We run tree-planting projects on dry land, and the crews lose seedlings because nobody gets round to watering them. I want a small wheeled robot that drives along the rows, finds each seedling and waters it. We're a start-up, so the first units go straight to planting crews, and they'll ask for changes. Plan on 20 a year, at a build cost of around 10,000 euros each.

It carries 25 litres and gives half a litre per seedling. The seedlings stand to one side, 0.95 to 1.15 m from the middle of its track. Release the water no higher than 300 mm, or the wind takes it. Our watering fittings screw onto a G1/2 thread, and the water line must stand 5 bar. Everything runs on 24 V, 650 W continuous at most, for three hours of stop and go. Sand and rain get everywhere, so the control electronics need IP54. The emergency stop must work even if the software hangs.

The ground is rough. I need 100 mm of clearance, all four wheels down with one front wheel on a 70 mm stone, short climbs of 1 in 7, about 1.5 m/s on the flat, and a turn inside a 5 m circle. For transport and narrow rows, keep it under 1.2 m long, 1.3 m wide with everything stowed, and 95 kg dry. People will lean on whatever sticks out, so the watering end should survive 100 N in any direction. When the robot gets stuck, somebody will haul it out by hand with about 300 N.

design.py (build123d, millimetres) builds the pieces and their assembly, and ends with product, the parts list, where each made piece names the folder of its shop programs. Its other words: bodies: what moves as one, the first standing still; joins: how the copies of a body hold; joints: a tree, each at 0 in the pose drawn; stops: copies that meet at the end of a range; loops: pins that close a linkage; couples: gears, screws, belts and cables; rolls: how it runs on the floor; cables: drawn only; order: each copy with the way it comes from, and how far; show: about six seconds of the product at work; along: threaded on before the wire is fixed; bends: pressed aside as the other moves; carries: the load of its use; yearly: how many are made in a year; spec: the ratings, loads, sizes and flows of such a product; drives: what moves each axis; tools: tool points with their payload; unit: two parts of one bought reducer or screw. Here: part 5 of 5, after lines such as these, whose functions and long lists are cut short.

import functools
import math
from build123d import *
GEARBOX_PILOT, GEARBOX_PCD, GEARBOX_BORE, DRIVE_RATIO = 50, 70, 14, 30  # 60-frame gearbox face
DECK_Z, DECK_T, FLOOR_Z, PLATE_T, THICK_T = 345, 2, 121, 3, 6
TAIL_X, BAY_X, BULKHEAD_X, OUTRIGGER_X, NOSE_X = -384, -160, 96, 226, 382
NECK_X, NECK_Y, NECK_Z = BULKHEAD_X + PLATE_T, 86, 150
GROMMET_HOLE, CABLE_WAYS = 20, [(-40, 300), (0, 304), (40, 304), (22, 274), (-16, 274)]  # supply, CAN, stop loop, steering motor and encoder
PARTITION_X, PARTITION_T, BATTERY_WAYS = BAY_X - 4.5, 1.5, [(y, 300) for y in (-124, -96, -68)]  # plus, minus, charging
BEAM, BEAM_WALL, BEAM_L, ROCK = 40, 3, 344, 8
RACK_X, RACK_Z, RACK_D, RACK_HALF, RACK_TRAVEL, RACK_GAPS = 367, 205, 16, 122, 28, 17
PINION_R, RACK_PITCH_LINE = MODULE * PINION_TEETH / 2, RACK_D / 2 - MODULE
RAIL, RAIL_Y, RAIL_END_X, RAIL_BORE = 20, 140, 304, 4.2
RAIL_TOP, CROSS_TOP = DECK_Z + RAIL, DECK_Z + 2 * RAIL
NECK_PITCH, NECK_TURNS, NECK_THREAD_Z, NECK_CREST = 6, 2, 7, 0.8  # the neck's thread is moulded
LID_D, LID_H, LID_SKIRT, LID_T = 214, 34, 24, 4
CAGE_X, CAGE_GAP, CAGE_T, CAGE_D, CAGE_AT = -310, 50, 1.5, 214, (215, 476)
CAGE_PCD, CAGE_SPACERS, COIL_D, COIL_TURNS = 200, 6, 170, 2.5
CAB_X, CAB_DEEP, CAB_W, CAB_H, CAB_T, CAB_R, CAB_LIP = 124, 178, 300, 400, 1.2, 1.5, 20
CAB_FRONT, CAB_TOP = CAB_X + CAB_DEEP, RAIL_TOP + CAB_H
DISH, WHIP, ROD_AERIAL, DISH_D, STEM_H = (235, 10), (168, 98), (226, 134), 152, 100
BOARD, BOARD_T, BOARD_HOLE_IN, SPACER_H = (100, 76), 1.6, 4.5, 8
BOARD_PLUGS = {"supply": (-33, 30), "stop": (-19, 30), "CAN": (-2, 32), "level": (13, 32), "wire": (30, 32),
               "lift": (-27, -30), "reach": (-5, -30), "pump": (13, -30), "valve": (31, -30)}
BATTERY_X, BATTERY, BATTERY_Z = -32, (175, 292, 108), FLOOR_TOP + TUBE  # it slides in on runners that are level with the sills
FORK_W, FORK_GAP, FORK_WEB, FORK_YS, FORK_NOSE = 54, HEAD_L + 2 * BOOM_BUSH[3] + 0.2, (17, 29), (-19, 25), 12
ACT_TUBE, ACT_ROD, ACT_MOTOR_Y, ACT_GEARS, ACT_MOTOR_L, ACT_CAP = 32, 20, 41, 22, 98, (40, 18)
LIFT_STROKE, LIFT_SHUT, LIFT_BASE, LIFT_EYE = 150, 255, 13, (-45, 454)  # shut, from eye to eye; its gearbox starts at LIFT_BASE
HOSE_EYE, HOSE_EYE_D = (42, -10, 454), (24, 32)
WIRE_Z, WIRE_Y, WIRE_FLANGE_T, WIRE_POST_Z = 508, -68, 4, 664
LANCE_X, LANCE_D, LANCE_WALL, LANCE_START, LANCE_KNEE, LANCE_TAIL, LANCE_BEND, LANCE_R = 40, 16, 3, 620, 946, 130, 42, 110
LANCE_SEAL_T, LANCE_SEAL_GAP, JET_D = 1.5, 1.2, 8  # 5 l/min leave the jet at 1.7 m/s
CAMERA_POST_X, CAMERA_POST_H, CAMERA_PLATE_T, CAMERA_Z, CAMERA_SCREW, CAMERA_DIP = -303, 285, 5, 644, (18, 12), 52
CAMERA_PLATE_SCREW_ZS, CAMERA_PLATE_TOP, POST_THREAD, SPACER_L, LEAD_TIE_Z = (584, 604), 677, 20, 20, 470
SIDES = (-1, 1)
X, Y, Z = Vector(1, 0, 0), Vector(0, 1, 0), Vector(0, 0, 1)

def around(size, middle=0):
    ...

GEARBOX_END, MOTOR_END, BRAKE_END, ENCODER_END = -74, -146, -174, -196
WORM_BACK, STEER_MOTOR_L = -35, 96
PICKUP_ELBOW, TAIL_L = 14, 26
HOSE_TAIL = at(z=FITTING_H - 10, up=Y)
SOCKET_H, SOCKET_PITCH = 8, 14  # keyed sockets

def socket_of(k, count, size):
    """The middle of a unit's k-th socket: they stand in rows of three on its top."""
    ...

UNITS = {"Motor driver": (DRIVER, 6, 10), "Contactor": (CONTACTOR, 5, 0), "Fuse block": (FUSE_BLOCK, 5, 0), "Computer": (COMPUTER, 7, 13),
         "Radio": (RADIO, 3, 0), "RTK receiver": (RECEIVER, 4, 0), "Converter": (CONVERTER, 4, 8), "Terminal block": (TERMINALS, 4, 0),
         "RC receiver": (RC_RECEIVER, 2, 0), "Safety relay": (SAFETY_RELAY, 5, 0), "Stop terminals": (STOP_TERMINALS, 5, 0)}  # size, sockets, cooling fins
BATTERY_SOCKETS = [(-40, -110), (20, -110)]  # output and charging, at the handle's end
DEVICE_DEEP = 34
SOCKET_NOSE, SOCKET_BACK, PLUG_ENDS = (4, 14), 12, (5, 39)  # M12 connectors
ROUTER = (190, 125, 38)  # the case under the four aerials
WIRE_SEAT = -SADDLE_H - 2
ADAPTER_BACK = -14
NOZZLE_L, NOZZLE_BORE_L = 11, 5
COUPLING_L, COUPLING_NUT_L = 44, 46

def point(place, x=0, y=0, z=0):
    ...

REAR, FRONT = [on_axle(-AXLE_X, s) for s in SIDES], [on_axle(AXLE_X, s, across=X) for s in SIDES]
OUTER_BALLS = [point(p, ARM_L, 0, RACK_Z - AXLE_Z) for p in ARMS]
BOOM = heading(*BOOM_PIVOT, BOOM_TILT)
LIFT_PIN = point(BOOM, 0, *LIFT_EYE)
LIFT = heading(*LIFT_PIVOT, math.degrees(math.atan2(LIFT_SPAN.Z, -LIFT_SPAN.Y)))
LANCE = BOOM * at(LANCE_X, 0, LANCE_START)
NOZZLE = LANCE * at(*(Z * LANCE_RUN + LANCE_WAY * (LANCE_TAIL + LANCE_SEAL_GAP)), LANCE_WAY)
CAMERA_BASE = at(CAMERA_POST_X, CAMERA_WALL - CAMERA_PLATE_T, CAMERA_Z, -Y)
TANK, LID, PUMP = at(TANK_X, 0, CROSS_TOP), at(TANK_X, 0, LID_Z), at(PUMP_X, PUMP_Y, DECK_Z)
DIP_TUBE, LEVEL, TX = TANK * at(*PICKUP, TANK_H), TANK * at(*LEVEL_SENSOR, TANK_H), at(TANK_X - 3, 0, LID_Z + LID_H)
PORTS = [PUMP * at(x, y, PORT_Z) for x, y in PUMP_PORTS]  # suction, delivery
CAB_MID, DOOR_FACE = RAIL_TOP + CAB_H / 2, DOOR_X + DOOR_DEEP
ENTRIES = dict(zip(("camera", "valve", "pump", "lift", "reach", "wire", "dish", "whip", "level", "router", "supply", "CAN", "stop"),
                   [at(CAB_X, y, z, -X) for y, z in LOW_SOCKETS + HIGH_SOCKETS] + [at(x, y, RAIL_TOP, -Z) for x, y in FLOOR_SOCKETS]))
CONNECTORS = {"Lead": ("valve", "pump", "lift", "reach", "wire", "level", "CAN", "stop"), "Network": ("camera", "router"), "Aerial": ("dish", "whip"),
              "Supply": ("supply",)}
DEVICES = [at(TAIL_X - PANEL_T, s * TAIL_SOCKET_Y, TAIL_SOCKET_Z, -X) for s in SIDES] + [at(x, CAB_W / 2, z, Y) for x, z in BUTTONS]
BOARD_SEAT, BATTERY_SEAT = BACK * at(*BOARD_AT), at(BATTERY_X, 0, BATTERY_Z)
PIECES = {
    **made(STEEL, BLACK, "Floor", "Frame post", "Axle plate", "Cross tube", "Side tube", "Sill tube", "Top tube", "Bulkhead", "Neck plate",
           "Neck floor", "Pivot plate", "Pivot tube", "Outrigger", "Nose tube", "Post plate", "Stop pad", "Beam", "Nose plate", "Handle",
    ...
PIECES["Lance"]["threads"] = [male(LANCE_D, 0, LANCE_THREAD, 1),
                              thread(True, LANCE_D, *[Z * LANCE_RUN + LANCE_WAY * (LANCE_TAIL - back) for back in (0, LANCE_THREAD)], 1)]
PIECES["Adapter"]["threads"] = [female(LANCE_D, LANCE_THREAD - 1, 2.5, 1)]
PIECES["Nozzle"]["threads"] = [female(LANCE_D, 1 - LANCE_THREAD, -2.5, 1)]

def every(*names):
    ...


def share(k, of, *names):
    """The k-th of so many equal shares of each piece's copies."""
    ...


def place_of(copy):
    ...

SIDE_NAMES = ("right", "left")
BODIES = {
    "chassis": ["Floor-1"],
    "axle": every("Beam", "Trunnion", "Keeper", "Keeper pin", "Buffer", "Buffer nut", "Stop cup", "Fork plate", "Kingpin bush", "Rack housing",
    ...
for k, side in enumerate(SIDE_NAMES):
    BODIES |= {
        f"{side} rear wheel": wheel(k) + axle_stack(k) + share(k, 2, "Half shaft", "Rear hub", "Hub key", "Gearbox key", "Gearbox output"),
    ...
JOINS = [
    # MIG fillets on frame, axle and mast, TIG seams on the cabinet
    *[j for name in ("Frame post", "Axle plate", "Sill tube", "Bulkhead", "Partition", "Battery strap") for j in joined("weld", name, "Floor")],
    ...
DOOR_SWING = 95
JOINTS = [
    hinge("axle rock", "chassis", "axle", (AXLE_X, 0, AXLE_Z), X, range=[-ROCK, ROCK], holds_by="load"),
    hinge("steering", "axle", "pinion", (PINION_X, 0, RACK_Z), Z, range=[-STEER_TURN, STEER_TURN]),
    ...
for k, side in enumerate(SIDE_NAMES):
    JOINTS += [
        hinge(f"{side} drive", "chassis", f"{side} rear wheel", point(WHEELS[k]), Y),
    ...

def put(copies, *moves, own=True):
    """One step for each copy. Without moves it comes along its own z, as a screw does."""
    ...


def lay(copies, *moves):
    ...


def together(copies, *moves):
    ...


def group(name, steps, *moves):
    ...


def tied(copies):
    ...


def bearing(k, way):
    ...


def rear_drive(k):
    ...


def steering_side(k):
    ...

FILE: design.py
def road_wheel(k):
    out, inner, outer = Y * SIDES[k % 2], *share(k, 4, "Rim half")
    if k < 2:
        hub = put(share(k, 2, "Hub key"), X * 60) + put(share(k, 2, "Rear hub"))
    else:
        steps = together(share(k - 2, 2, "Front hub")) + bearing(2 * k, -out) + put(share(k, 4, "Bearing spacer")) + bearing(2 * k + 1, out)
        hub = group(f"front hub {k - 1}", steps + put(share(k - 2, 2, "Hub seal"), Z * -40), out * 120)
    return hub + put(share(k, 4, "Axle washer", "Axle nut") + share(k - 2, 2, "Hub cap") * (k >= 2)) \
        + group(f"wheel {k + 1}", together(share(k, 4, "Tyre")) + put([inner, outer]), out * 160) + put(share(k, 4, "Wheel bolt"))


def through_door(copies):
    """Off its seat, across to the cabinet's middle, and out through the door."""
    steps = []
    for copy in copies:
        seat = Plane(place_of(copy))
        clear = seat.origin + seat.z_dir * 20
        steps += lay([copy], seat.z_dir * 20, Vector(CAB_X + CAB_DEEP / 2, 0, clear.Z) - clear, Z * (CAB_MID - clear.Z), X * 200)
    return steps


def battery_stop(k):
    steps = together(share(k, 2, "Battery stop")) + lay(share(k, 2, "Battery pad"), Y * SIDES[k] * -40)
    return group(f"{SIDE_NAMES[k]} battery stop", steps, Y * SIDES[k] * 60) + put(share(k, 2, "Battery screw"))


UP = Z * 300
FRAME = together(["Floor-1"]) \
    + lay(every("Frame post", "Axle plate", "Sill tube", "Battery runner", "Battery strap", "Partition", "Bulkhead", "Cross tube", "Side tube", "Top tube",
                "Neck plate", "Pivot plate", "Outrigger", "Nose tube", "Post plate"), UP) \
    + lay(every("Neck floor", "Stop pad"), Z * -120) + put("Pivot tube", Z * 200) + put(every("Trunnion bush")[:1], Z * 24) \
    + put(every("Trunnion bush")[1:] + every("Grease nipple")[:1]) + put(every("Tube nut", "Plate nut", "Frame nut", "Cable grommet", "Bay grommet"), Z * 20)
STEERING_GEAR = together(every("Worm gearbox", "Worm shaft", "Steering motor", "Steering encoder")) + put("Pinion key", X * 40) \
    + put("Pinion", Z * -40) + put(every("Pinion washer", "Pinion screw"))
AXLE = together(["Beam-1"]) + put("Trunnion", Z * -140) + put("Fork plate", Y * 80) + put(every("Grease nipple")[1:]) \
    + put(every("Buffer nut", "Stop cup", "Buffer", "Rack housing", "Beam screw")) + put("Rack bush") + put("Rack", Z * 300) \
    + steering_side(0) + steering_side(1) + group("steering gear", STEERING_GEAR, Z * 60) + put("Worm screw")
ELECTRICS = put(every("Motor driver", "Contactor", "Fuse block", "Stop terminals", "Floor screw"))
# The battery slides in from the right: changing it takes a pod and one stop off
BATTERY_STEPS = battery_stop(1) + lay("Battery", Y * -360) + battery_stop(0)
RIGHT_RAIL = together(["Long rail-1"]) + put(every("Camera post", "Post screw"))
RAILS = group("deck", together(["Deck-1"]) + put("Pump stud", Z * -30), UP) + put("Deck screw") + group("right rail", RIGHT_RAIL, UP) \
    + lay(["Long rail-2"], UP) + put("Rail nut", X * 720) + put(every("Rail bolt", "Post plate bolt")) + lay(every("Boom rail", "Tank rail"), UP) \
    + put(every("Boom rail bolt", "Crossing washer", "Crossing screw")) + put("Bracket nut", X * 100) + lay("Cheek nut", Y * 120)
NECK_PANELS = [step for k in (0, 1) for step in lay(share(k, 2, "Neck panel"), Y * SIDES[k] * 100)]
PANELS = group("nose", together(["Nose plate-1"]) + put("Handle"), X * 100) \
    + [step for k, pod in enumerate(("Right pod", "Left pod")) for step in lay(every(pod) + share(k, 2, "Pod insert", "Side panel"), Y * SIDES[k] * 250)] \
    + group("tail", together(["Tail panel-1"]) + put(every("Main switch", "Charging socket") + every("Device nut")[:2]), X * -100) \
    + put("Panel screw", Z * 20)
BACK_PLATE = together(["Back plate-1"]) \
    + put(every("Computer", "Radio", "RTK receiver", "Converter", "Terminal block", "RC receiver", "Safety relay", "Unit screw", "Board spacer",
                "Controller board", "Board screw"))
DOOR = together(["Door-1"]) + lay(every("Door lug", "Door gasket"), X * -60) + together(every("Lock", "Lock cam"), X * 60) \
    + put("Lock tongue", Z * -60) + put(every("Lock nut", "Tongue washer", "Tongue screw"))
# The hinge pins stand drawn back while the door is hung, and are then driven home
HANG_DOOR = [{"group": "door", "steps": DOOR},
             {"put": ["@door"], "path": [Y * -14.5, X * 80], "aside": {pin: Z * s * -7 for pin, s in zip(every("Hinge pin"), SIDES)}}]
# The cabinet is wired and shut on the bench, and screwed to the rails from below
CABINET_STEPS = together(["Cabinet shell-1"]) + group("cabinet floor", together(["Cabinet floor-1"]) + put("Clinch nut"), Z * -60) \
    + put("Cabinet roof", Z * -60) + lay("Hinge lug", X * 80) + put("Hinge pin", Z * 20) + put("Standoff", Z * -40) \
    + put(every(*[f"{kind} socket" for kind in CONNECTORS], "Router", "Stop button", "Reset button", "Rod aerial")) \
    + through_door(every("Socket nut", "Router screw", "Aerial nut") + every("Device nut")[2:]) \
    + group("back plate", BACK_PLATE, X * 5, Y * 16, X * 220) + put("Back plate screw") + HANG_DOOR
POST = put("Post nut", X * 320) + put(["Gusset-1"], X * 30, UP) + put(every("Gusset screw")[:2]) \
    + group("camera", together(["Camera plate-1"]) + together(every("Camera", "Camera window"), Y * -100) + put(every("Camera screw", "Camera nut")), Y * -100) \
    + put("Camera spacer", Y * 40) + put("Camera plate screw", Z * 32, Y * 100) + tied(["Lead tie-1"])
LANCE_STEPS = together(["Lance-1"]) + put(every("Lance grip", "Short grip"), Z * -200) + put("Lance seal", Z * -30) + put("Adapter", Z * -30) \
    + put("Nozzle") + together(every("Coupling", "Coupling nut"), Plane(BOOM).z_dir * -60)
BOOM_STEPS = together(every("Reach actuator", "Reach rod")) + put("Boom fork", Z * -60) + put("Fork screw") + put("Saddle", Y * -60) \
    + put("Saddle cap", Y * 60) + put(every("Saddle washer", "Saddle screw", "Saddle nut")) + put("Wire encoder", Y * -80) + put("Encoder screw") \
    + tied(["Cable tie-1"]) + put(every("Lance clamp", "Rod washer", "Rod bolt", "Rod nut", "Wire post")) \
    + group("lance", LANCE_STEPS, X * 80) + put("Lance clamp cap", X * 60) + put("Clamp screw") + put("Clamp nut", Z * 12)
MAST_WELDING = together(["Mast foot-1"]) + lay(every("Mast", "Mast cheek", "Mast rib", "Mast head"), UP) + put("Boom bush")
MAST_STEPS = group("mast", MAST_WELDING, Z * 60) + lay("Cheek spacer", Z * -40) + put(every("Mast screw", "Cheek washer", "Cheek bolt")) \
    + together(every("Lift actuator", "Lift rod"), UP) + put(["Clevis pin-1"]) + group("boom", BOOM_STEPS, UP) \
    + put(["Boom pin-1", "Clevis pin-2"]) + put(every("Pin clip", "Boom pin clip"), X * -20)
LID_STEPS = together(["Lid-1"]) + put("Lid seal", Z * -60)
CAGE_SIDES = [together([f"Cage plate-{k + 1}"]) + put([f"Gusset-{k + 6}"], X * 60) + put(share(k, 2, "Cage bolt", "Cage nut")) for k in (0, 1)]
CAGE = CAGE_SIDES[0] + put(every("Cage spacer") + share(0, 2, "Cage screw")) \
    + group("front cage plate", CAGE_SIDES[1], X * 100) + put(share(1, 2, "Cage screw"))
WATER = put(every("Pump", "Pump nut", "Strainer", "Valve")) \
    + [step for k in range(4) for step in group(f"tank stop {k + 1}",
                                                together([f"Gusset-{k + 2}"]) + put([f"Tank stop-{k + 1}"], Z * -30) + put([f"Stop screw-{k + 1}"]), UP)] \
    + put(every("Gusset screw")[2:6]) + group("hose cage", CAGE, UP) + put(every("Gusset screw")[6:]) \
    + put("Tank", UP) + put(every("Tank bracket", "Bracket screw", "Grommet")) \
    + put(every("Dip tube", "Level sensor"), UP) \
    + [{"group": "lid", "steps": LID_STEPS}, {"put": ["@lid"], "path": [Z * LID_SKIRT, UP], "lead": NECK_PITCH, "at": point(LID)}]
ORDER = FRAME + rear_drive(0) + rear_drive(1) + group("axle", AXLE, X * 260) + lay("Keeper", X * -22, Z * -80) + put("Keeper pin") + ELECTRICS \
    + NECK_PANELS + RAILS + POST + BATTERY_STEPS + PANELS + [step for k in range(4) for step in road_wheel(k)] \
    + group("cabinet", CABINET_STEPS, UP) + put(every("Cabinet washer", "Cabinet screw")) \
    + put(every(*[f"{kind} plug" for kind in CONNECTORS]), Z * 20) + MAST_STEPS + WATER + put(every("Whip base", "Whip", "Dish foot", "Dish stem")) \
    + together(every("Dish", "Dish rim"), UP) + together(every("Transmitter", "Right grip", "Left grip", "Gimbal", "Screen"), UP)


# ---- Cables and hoses
# Rails:
#   24 V battery (21 to 29.4 V), 30 Ah, fused at 100 A, on 16 mm2: plus by the 125 A main switch to the fuse block, minus to its bar.
#   24 V drive rail, 80 A fuse, on 16 mm2 to the two-pole contactor: three drivers on 4 mm2; at their peak the motors draw 29 + 29 + 8 A.
#   24 V cabinet rail, 15 A fuse of its own, on 2.5 mm2: terminal block, then converter (10 A fuse), board (10 A) and safety relay (4 A).
#   12 V, 10 A from the converter: computer, receiver, radio; router and camera by Ethernet.
#   5 V and 3.3 V on the board: its processor, level sensor, draw-wire encoder and lift potentiometer.
# Loads and inputs:
#   Right and left drive motor with brake: driver 1 and 2, one cable for phases and brake, one for the encoder.
#   Steering motor and its absolute encoder: driver 3, two cables through the grommets of partition and bulkhead, and the pivot plates.
#   Lift and reach actuators, 2 A each and 3.2 A peak: the board's two H-bridges.
#   Pump 2.1 A, valve 0.25 A: the board's two low-side switches, behind slow fuses of 3.15 and 0.5 A.
#   Stop button: its two contacts are the safety relay's two channels. Two of the relay's contacts go by the stop terminals, with no
#   capacitor, to the contactor's coil and to each driver's safe torque off and brake supply, so the brakes fall whatever the drive rail
#   holds. The third feeds the board's outputs; the processor reads it, clears its commands and tells the computer.
#   Reset button: the relay closes again only when it is pressed, with the stop button out and the contactor's mirror contact shut.
#   CAN: board, computer, drivers 3, 1 and 2. No fan: the cabinet's walls shed the heat.
# Beyond the fuse block each cable has all the cores of its load, and each one that leaves the cabinet is plugged into its wall.

def cable(d, *corners, finish="black rubber", radius=0):
    """Straight runs and bends through corners. A body's name among them holds for the corners that follow."""
    body, points = "chassis", []
    for c in corners:
        if isinstance(c, str):
            body = c
        elif not points or (Vector(c) - points[-1][1]).length > 0.01:
            points.append((body, Vector(c)))
    legs = [b[1] - a[1] for a, b in zip(points, points[1:])]
    ways = [leg.normalized() for leg in legs]
    wanted = [0, *[(radius or 4 * d) * math.tan(math.radians(a.get_angle(b)) / 2) for a, b in zip(ways, ways[1:])], 0]
    room = [leg.length / max(a + b, leg.length) for leg, a, b in zip(legs, wanted, wanted[1:])]
    through = [[*points[0], ways[0]]]
    for k, (body, p) in enumerate(points[1:], 1):
        back = wanted[k] * min(room[k - 1:k + 1])
        for q, way in [(p - ways[k - 1] * back, ways[k - 1]), *[(p + way * back, way) for way in ways[k:k + 1]]]:
            if (q - through[-1][1]).length > 1:
                through.append([body, q, way])
    return {"d": d, "finish": finish, "through": through}


def socket(name, k, copy=1):
    size, count, _ = UNITS[name]
    return point(place_of(f"{name}-{copy}"), *socket_of(k, count, size), size[2] + SOCKET_H)


def plug(name):
    return point(place_of("Controller board-1"), *BOARD_PLUGS[name], BOARD_T)


def raised(p, z):
    return Vector(p.X, p.Y, z)


def forward(p, x):
    return Vector(x, p.Y, p.Z)


def bay_jumper(d, a, b, z, *between):
    return cable(d, a, raised(a, z), *[(x, y, z) for x, y in between], raised(b, z), b)


def cabinet_jumper(d, a, b, x):
    return cable(d, a, forward(a, x), forward(b, x), b)


def to_wall(d, start, entry, x):
    """In the cabinet, from a unit or the board to the back of a wall socket."""
    end = point(ENTRIES[entry], z=-SOCKET_BACK)
    if Plane(ENTRIES[entry]).z_dir == -X:
        return cabinet_jumper(d, start, end, x)
    return cable(d, start, forward(start, x), (x, end.Y, FLOOR_RUN), raised(end, FLOOR_RUN), end)


def plugged(entry):
    return point(ENTRIES[entry], z=PLUG_ENDS[1])


def along_deck(entry):
    """From a low plug down to the deck, and rearward under the tank."""
    start = plugged(entry)
    return [start, start - X * 14, (start.X - 54, start.Y, DECK_RUN), (BAY_X - 5, start.Y, DECK_RUN)]


def through_walls(way):
    """Rearward through a grommet of the bulkhead and one of the partition."""
    return [(x, *CABLE_WAYS[way]) for x in (NECK_X + 20, BAY_INSIDE)]


def into_bay(entry, way, end):
    """From a plug under the cabinet, over the battery, to a socket in the rear bay."""
    start, z = plugged(entry), CABLE_WAYS[way][1]
    return [start, raised(start, z), *through_walls(way), raised(end, z - 10), end]


def from_battery(start, way):
    y, z = BATTERY_WAYS[way]
    return [start, raised(start, z), (BAY_X + 25, y, z), (BAY_INSIDE, y, z)]


def coil():
    """Corners of the hose's slack in its cage, from the bottom of the rear turn to the top of the front one."""
    count, r = round(8 * COIL_TURNS), COIL_D / 2 / math.cos(math.radians(22.5))
    angles = [math.radians(45 * k - 67.5) for k in range(count)]
    return [(CAGE_X + 9 + (CAGE_GAP - 18) * k / (count - 1), CAGE_AT[0] + r * math.cos(a), CAGE_AT[1] + r * math.sin(a)) for k, a in enumerate(angles)]


def on_boom(x, y, z):
    return point(BOOM, x, y, z)


DECK_RUN, FLOOR_RUN, BAY_INSIDE = DECK_Z + 3, RAIL_TOP + 38, PARTITION_X - 25
BATTERY_OUT, BATTERY_IN = [point(BATTERY_SEAT, x, y, BATTERY[2] + SOCKET_H) for x, y in BATTERY_SOCKETS]
PLUS, MINUS = [BATTERY_OUT + Y * 6 * s for s in SIDES]
SWITCH_IN, SWITCH_OUT = [point(DEVICES[0], 0, s * 5, -DEVICE_DEEP) for s in SIDES]
CHARGER, STOP_BACK, RESET_BACK = [point(p, z=-DEVICE_DEEP) for p in DEVICES[1:]]
STEER_LEAD, STEER_SIGNAL = point(place_of("Steering motor-1"), z=STEER_MOTOR_L + 8), point(place_of("Steering encoder-1"), -26, 0, 12)
LIFT_LEAD, REACH_LEAD = [point(p, 26, ACT_MOTOR_Y - 10, base + 7) for p, base in ((LIFT, LIFT_BASE), (BOOM, FORK_WEB[1]))]
SUCTION, DELIVERY = [point(port * HOSE_TAIL, z=TAIL_L) for port in PORTS]
BARB, SOLENOID = point(DIP_TUBE, -TAIL_L, 0, PICKUP_ELBOW), point(PORTS[1], 0, -48, 27)
HOSE_END, HOSE = LANCE_START - LANCE_SEAL_GAP + ADAPTER_BACK - COUPLING_L - 20, "#e6cdc2 plastic"
COIL_LOW, COIL_TOP = around(COIL_D, CAGE_AT[1])
TIED_X = CAMERA_POST_X - RAIL / 2 - 2.5

CABLES = [
    # Battery and rear bay
    cable(10, *from_battery(PLUS, 0), (-240, -110, 295), forward(SWITCH_IN, -300), SWITCH_IN),
    cable(10, *from_battery(MINUS, 1), raised(socket("Fuse block", 4), 270), socket("Fuse block", 4)),
    cable(10, SWITCH_OUT, forward(SWITCH_OUT, -290), raised(socket("Fuse block", 0), 250), socket("Fuse block", 0)),
    cable(5, *from_battery(BATTERY_IN, 2), (-230, -50, 312), forward(CHARGER, -310), CHARGER),
    bay_jumper(12, socket("Fuse block", 2), socket("Contactor", 3), 236),
    *[bay_jumper(8, socket("Contactor", k), socket("Motor driver", 0, n), z) for k, n, z in ((4, 1, 252), (1, 2, 236), (0, 3, 220))],
    *[bay_jumper(7, socket("Motor driver", 3, k + 1), point(REAR[k], 42, 0, MOTOR_END + 16), 232) for k in (0, 1)],
    *[bay_jumper(4, socket("Motor driver", 4, k + 1), point(REAR[k], 32, 0, ENCODER_END + 11), 254) for k in (0, 1)],
    bay_jumper(4, socket("Motor driver", 1, 3), socket("Motor driver", 2, 1), 190),
    bay_jumper(4, socket("Motor driver", 1, 1), socket("Motor driver", 2, 2), 262, (-192, -120), (-192, 110)),
    bay_jumper(4, socket("Stop terminals", 0), socket("Contactor", 2), 212),
    *[bay_jumper(5, socket("Stop terminals", k), socket("Motor driver", 5, n), z) for k, n, z in ((1, 1, 204), (4, 2, 186), (2, 3, 196))],
    cable(6, "axle", STEER_LEAD, "chassis", forward(STEER_LEAD, 182), (150, 22, 238), *through_walls(3), raised(socket("Motor driver", 3, 3), 264),
          socket("Motor driver", 3, 3)),
    cable(4, "axle", STEER_SIGNAL, forward(STEER_SIGNAL, 280), "chassis", (195, -16, STEER_SIGNAL.Z), (150, -16, 256), *through_walls(4),
          raised(socket("Motor driver", 4, 3), 274), socket("Motor driver", 4, 3)),
    # Between cabinet and bay
    cable(8, *into_bay("supply", 0, socket("Fuse block", 3))),
    cable(4, *into_bay("CAN", 1, socket("Motor driver", 2, 3))),
    cable(6, *into_bay("stop", 2, socket("Stop terminals", 3))),
    # Cabinet: the stop circuit
    cable(4, STOP_BACK, STOP_BACK - Y * 30, (250, 60, 660), forward(socket("Safety relay", 3), 250), socket("Safety relay", 3)),
    cable(4, RESET_BACK, RESET_BACK - Y * 30, (260, 60, 610), forward(socket("Safety relay", 4), 260), socket("Safety relay", 4)),
    cabinet_jumper(4, socket("Terminal block", 3), socket("Safety relay", 0), 226),
    cabinet_jumper(5, socket("Safety relay", 2), plug("stop"), 232),
    to_wall(6, socket("Safety relay", 1), "stop", 280),
    # Cabinet: supply and signals
    to_wall(8, socket("Terminal block", 2), "supply", 240),
    cabinet_jumper(5, socket("Terminal block", 0), socket("Converter", 0), 204),
    cabinet_jumper(5, socket("Terminal block", 1), plug("supply"), 212),
    cabinet_jumper(4, socket("Converter", 3), socket("Computer", 3), 216),
    cabinet_jumper(4, socket("Converter", 1), socket("RTK receiver", 0), 194),
    cabinet_jumper(4, socket("Converter", 2), socket("Radio", 0), 224),
    cabinet_jumper(4, socket("Computer", 1), plug("CAN"), 236),
    cabinet_jumper(4, socket("Computer", 4), socket("RTK receiver", 3), 252),
    cabinet_jumper(3, socket("Computer", 0), socket("RC receiver", 0), 228),
    cabinet_jumper(3, socket("Radio", 1), socket("RTK receiver", 1), 190),
    cable(2.5, socket("RC receiver", 1), forward(socket("RC receiver", 1), 278), (278, ROD_AERIAL[1], CAB_TOP - 30), (*ROD_AERIAL, CAB_TOP - 30),
          (*ROD_AERIAL, CAB_TOP - 8)),
    to_wall(4, socket("Computer", 2), "CAN", 244), to_wall(5, socket("Computer", 5), "camera", 268), to_wall(5, socket("Computer", 6), "router", 260),
    to_wall(4, socket("RTK receiver", 2), "dish", 198), to_wall(4, socket("Radio", 2), "whip", 186),
    *[to_wall(4, plug(name), name, 188 + 8 * k) for k, name in enumerate(("level", "valve", "pump", "lift", "reach", "wire"))],
    # Aerials, router and level sensor
    cable(4, plugged("dish"), plugged("dish") - X * 16, (76, 146, 772), (195, 142, CAB_TOP + 3), (DISH[0] - 15, 105, CAB_TOP + 12),
          (DISH[0], 75, CAB_TOP + STEM_H + 6), point(place_of("Dish-1"), 0, 34, 6)),
    cable(4, plugged("whip"), plugged("whip") - X * 26, (72, WHIP[1], 770), (120, WHIP[1], 810), (WHIP[0] - 12, WHIP[1], 806)),
    cable(3, plugged("level"), plugged("level") - X * 18, (64, 40, 622), (30, 48, 634), (-12, 92, 634), (-40, 165, 640), point(LEVEL, 0, -25, 9),
          point(LEVEL, 0, -13, 9)),
    cable(5, plugged("router"), plugged("router") - X * 20, (68, 100, 584), (104, 60, 584), point(place_of("Router-1"), -60, -ROUTER[1] / 2 - 8, 20)),
    # Under the tank to camera, valve, pump and boom; the leads of camera and draw-wire encoder are tied to the post
    cable(5, *along_deck("camera"), (-205, -60, DECK_RUN), (-228, -125, DECK_RUN + 6), (-280, -125, 410), (TIED_X - 4, -125, 440),
          (TIED_X, -RAIL_Y - 2.5, LEAD_TIE_Z - 10), (TIED_X, -RAIL_Y - 2.5, LEAD_TIE_Z + 14), (-316, -198, 560), (CAMERA_POST_X, -208, 606),
          point(CAMERA_BASE, 0, -11, 30)),
    cable(4, *along_deck("valve"), (-236, -20, DECK_RUN), (-236, -90, 390), (-262, -92, 442), (SOLENOID.X, -92, 442), SOLENOID),
    cable(5, *along_deck("pump"), point(PUMP, 55, 76, 27), point(PUMP, 18, 76, 27)),
    cable(5, *along_deck("lift"), (-290, 66, DECK_RUN), (-335, 85, 385), "lift cylinder", LIFT_LEAD + X * 22, LIFT_LEAD),
    cable(5, *along_deck("reach"), (-300, 92, DECK_RUN), (-348, 112, 372), (-352, 170, 420), (-352, 236, 490), (-346, 240, 585), "boom",
          REACH_LEAD + X * 22, REACH_LEAD, finish="#d8d8d4 rubber"),
    cable(4, *along_deck("wire"), (-215, 108, DECK_RUN), (-345, 50, DECK_RUN), (-345, -95, DECK_RUN), (-330, -122, 410),
          (TIED_X, 2.5 - RAIL_Y, LEAD_TIE_Z - 12), (TIED_X, 2.5 - RAIL_Y, LEAD_TIE_Z + 16), (-352, -152, 560), "boom",
          on_boom(34, WIRE_SEAT - 31, WIRE_Z - 55), on_boom(34, WIRE_SEAT - 31, WIRE_Z - 25), radius=30),
    cable(1, "boom", on_boom(0, WIRE_Y, WIRE_Z + 64), "lance", on_boom(0, WIRE_Y, WIRE_POST_Z), finish="steel"),
    # Suction and delivery hose, 12 mm bore. The delivery hose slides through the saddle's eye; its coil closes from 170 to 105 at full reach.
    cable(16, BARB, forward(BARB, -242), (-242, BARB.Y, SUCTION.Z), (-242, 86, SUCTION.Z), SUCTION + Y * 14, SUCTION, finish=HOSE, radius=50),
    cable(16, DELIVERY, DELIVERY + Y * 26, (CAGE_X + 10, 104, COIL_LOW + 14), *coil(), (CAGE_X + CAGE_GAP - 9, 185, COIL_TOP),
          (-290, 125, 600), "boom", (-330, 15, 602), (-351, -90, 664), on_boom(*HOSE_EYE[:2], HOSE_EYE[2] - 30),
          "lance", on_boom(LANCE_X, 0, HOSE_END - 50), on_boom(LANCE_X, 0, HOSE_END), finish=HOSE, radius=COIL_D / 2),
]

product = {
    "name": "Seedling-watering field robot",
    "yearly": 20,
    "pieces": PIECES,
    "bodies": BODIES,
    "joins": JOINS,
    "joints": JOINTS,
    "stops": [{"joint": "axle rock", "at": s * ROCK, "between": [f"Stop cup-{k + 1}", f"Stop pad-{k + 1}"]} for k, s in enumerate(SIDES)]
    + [{"joint": "lid", "at": 0, "between": ["Lid-1", "Tank-1"]}]
    + [{"joint": "door", "at": DOOR_SWING, "between": ["Door-1", "Hinge lug-1"]}],  # as on a stock cabinet, it bears about 50 N at the door's edge
    "loops": [{"between": [f"{side} tie rod", f"{side} knuckle"], "at": OUTER_BALLS[k], "axis": Z} for k, side in enumerate(SIDE_NAMES)]
    + [{"between": ["lift rod", "boom"], "at": LIFT_PIN, "axis": X}],
    "couples": [{"follows": "rack", "drive": "steering", "ratio": math.radians(PINION_R), "between": ["Rack-1", "Pinion-1"]}]
    + [{"follows": f"{side} rotor", "drive": f"{side} drive", "ratio": DRIVE_RATIO, "between": share(k, 2, "Drive rotor", "Gearbox output"),
        "unit": True} for k, side in enumerate(SIDE_NAMES)],
    # Each bellows folds and stretches with the rack
    "bends": [[f"Bellows-{k + 1}", c] for k in (0, 1) for c in share(k, 2, "Rack block", "Block pin", "Block cap", "Cap screw") + ["Rack-1"]]
    + [[f"Buffer-{k}", f"Stop pad-{k}"] for k in (1, 2)] + [["Door gasket-1", c] for c in every("Cabinet shell", "Cabinet floor", "Cabinet roof")],
    "drives": [{"joint": f"{side} drive", "by": share(k, 2, "Drive stator", "Drive rotor"), "rated": 17, "peak": 50, "speed": 600, "brake": True}
               for k, side in enumerate(SIDE_NAMES)] + [
        {"joint": "steering", "by": ["Worm gearbox-1", "Worm shaft-1"], "rated": 10, "peak": 20, "speed": 300},
        {"joint": "lift", "by": ["Lift actuator-1", "Lift rod-1"], "rated": 1500, "peak": 1800, "speed": 5},
        {"joint": "reach", "by": ["Reach actuator-1", "Reach rod-1"], "rated": 300, "peak": 400, "speed": 20}],
    "tools": [{"on": "Nozzle-1", "at": point(NOZZLE, z=NOZZLE_L), "payload_kg": 0.5}],
    "rolls": {"along": X, "wheels": [[f"{side} {kind}", f"Tyre-{2 * axle + k + 1}"] for axle, kind in enumerate(("drive", "front wheel"))
                                     for k, side in enumerate(SIDE_NAMES)]},
    "carries": [{"on": every("Tank rail"), "newtons": 310}],
    "order": ORDER,
    "cables": CABLES,
    "show": [{"move": {"roll": 400}, "seconds": 1.2}, {"move": {"steering": 110}, "seconds": 0.7},
             {"move": {"steering": 0, "lift": -125, "reach": 320}, "seconds": 1.8},
             {"move": {"lift": 0, "reach": 0}, "seconds": 1.5}, {"move": {"steering": -80}, "seconds": 0.7},
             {"move": {"roll": 0, "steering": 0}, "seconds": 1}],
    "spec": {"size": [970, 1145, 1222], "grams": 73000,
             "volts": 24, "watts": 650, "run_hours": 3, "mates": [["Adapter-1", "G1/2"]],
             "ip": 54,
             "work": [{"drive": "steering", "by": "motor", "out": "rack", "travel": 2 * RACK_TRAVEL, "newtons": 500, "rated": 10000},
                      {"drive": "lift", "by": "motor", "out": "boom tilt", "travel": 37, "newtons": 25000, "rated": 1500}],
             "loads": [{"joint": "right drive", "newton_metres": 50}, {"joint": "steering", "newton_metres": 20}, {"in": "Lance-1", "bar": 5},
                       {"on": "Handle-1", "newtons": 300, "way": X}, {"on": "Nozzle-1", "newtons": 100, "way": -Z},
                       {"on": "Nozzle-1", "newtons": 100, "way": X}, {"on": "Camera post-1", "newtons": 100, "way": Y}],
             "flows": [{"of": "water", "bar": 5, "in": point(LANCE, z=HOSE_END - LANCE_START + 2), "out": point(NOZZLE, z=NOZZLE_L - 1), "bore": JET_D - 0.2}]},
}
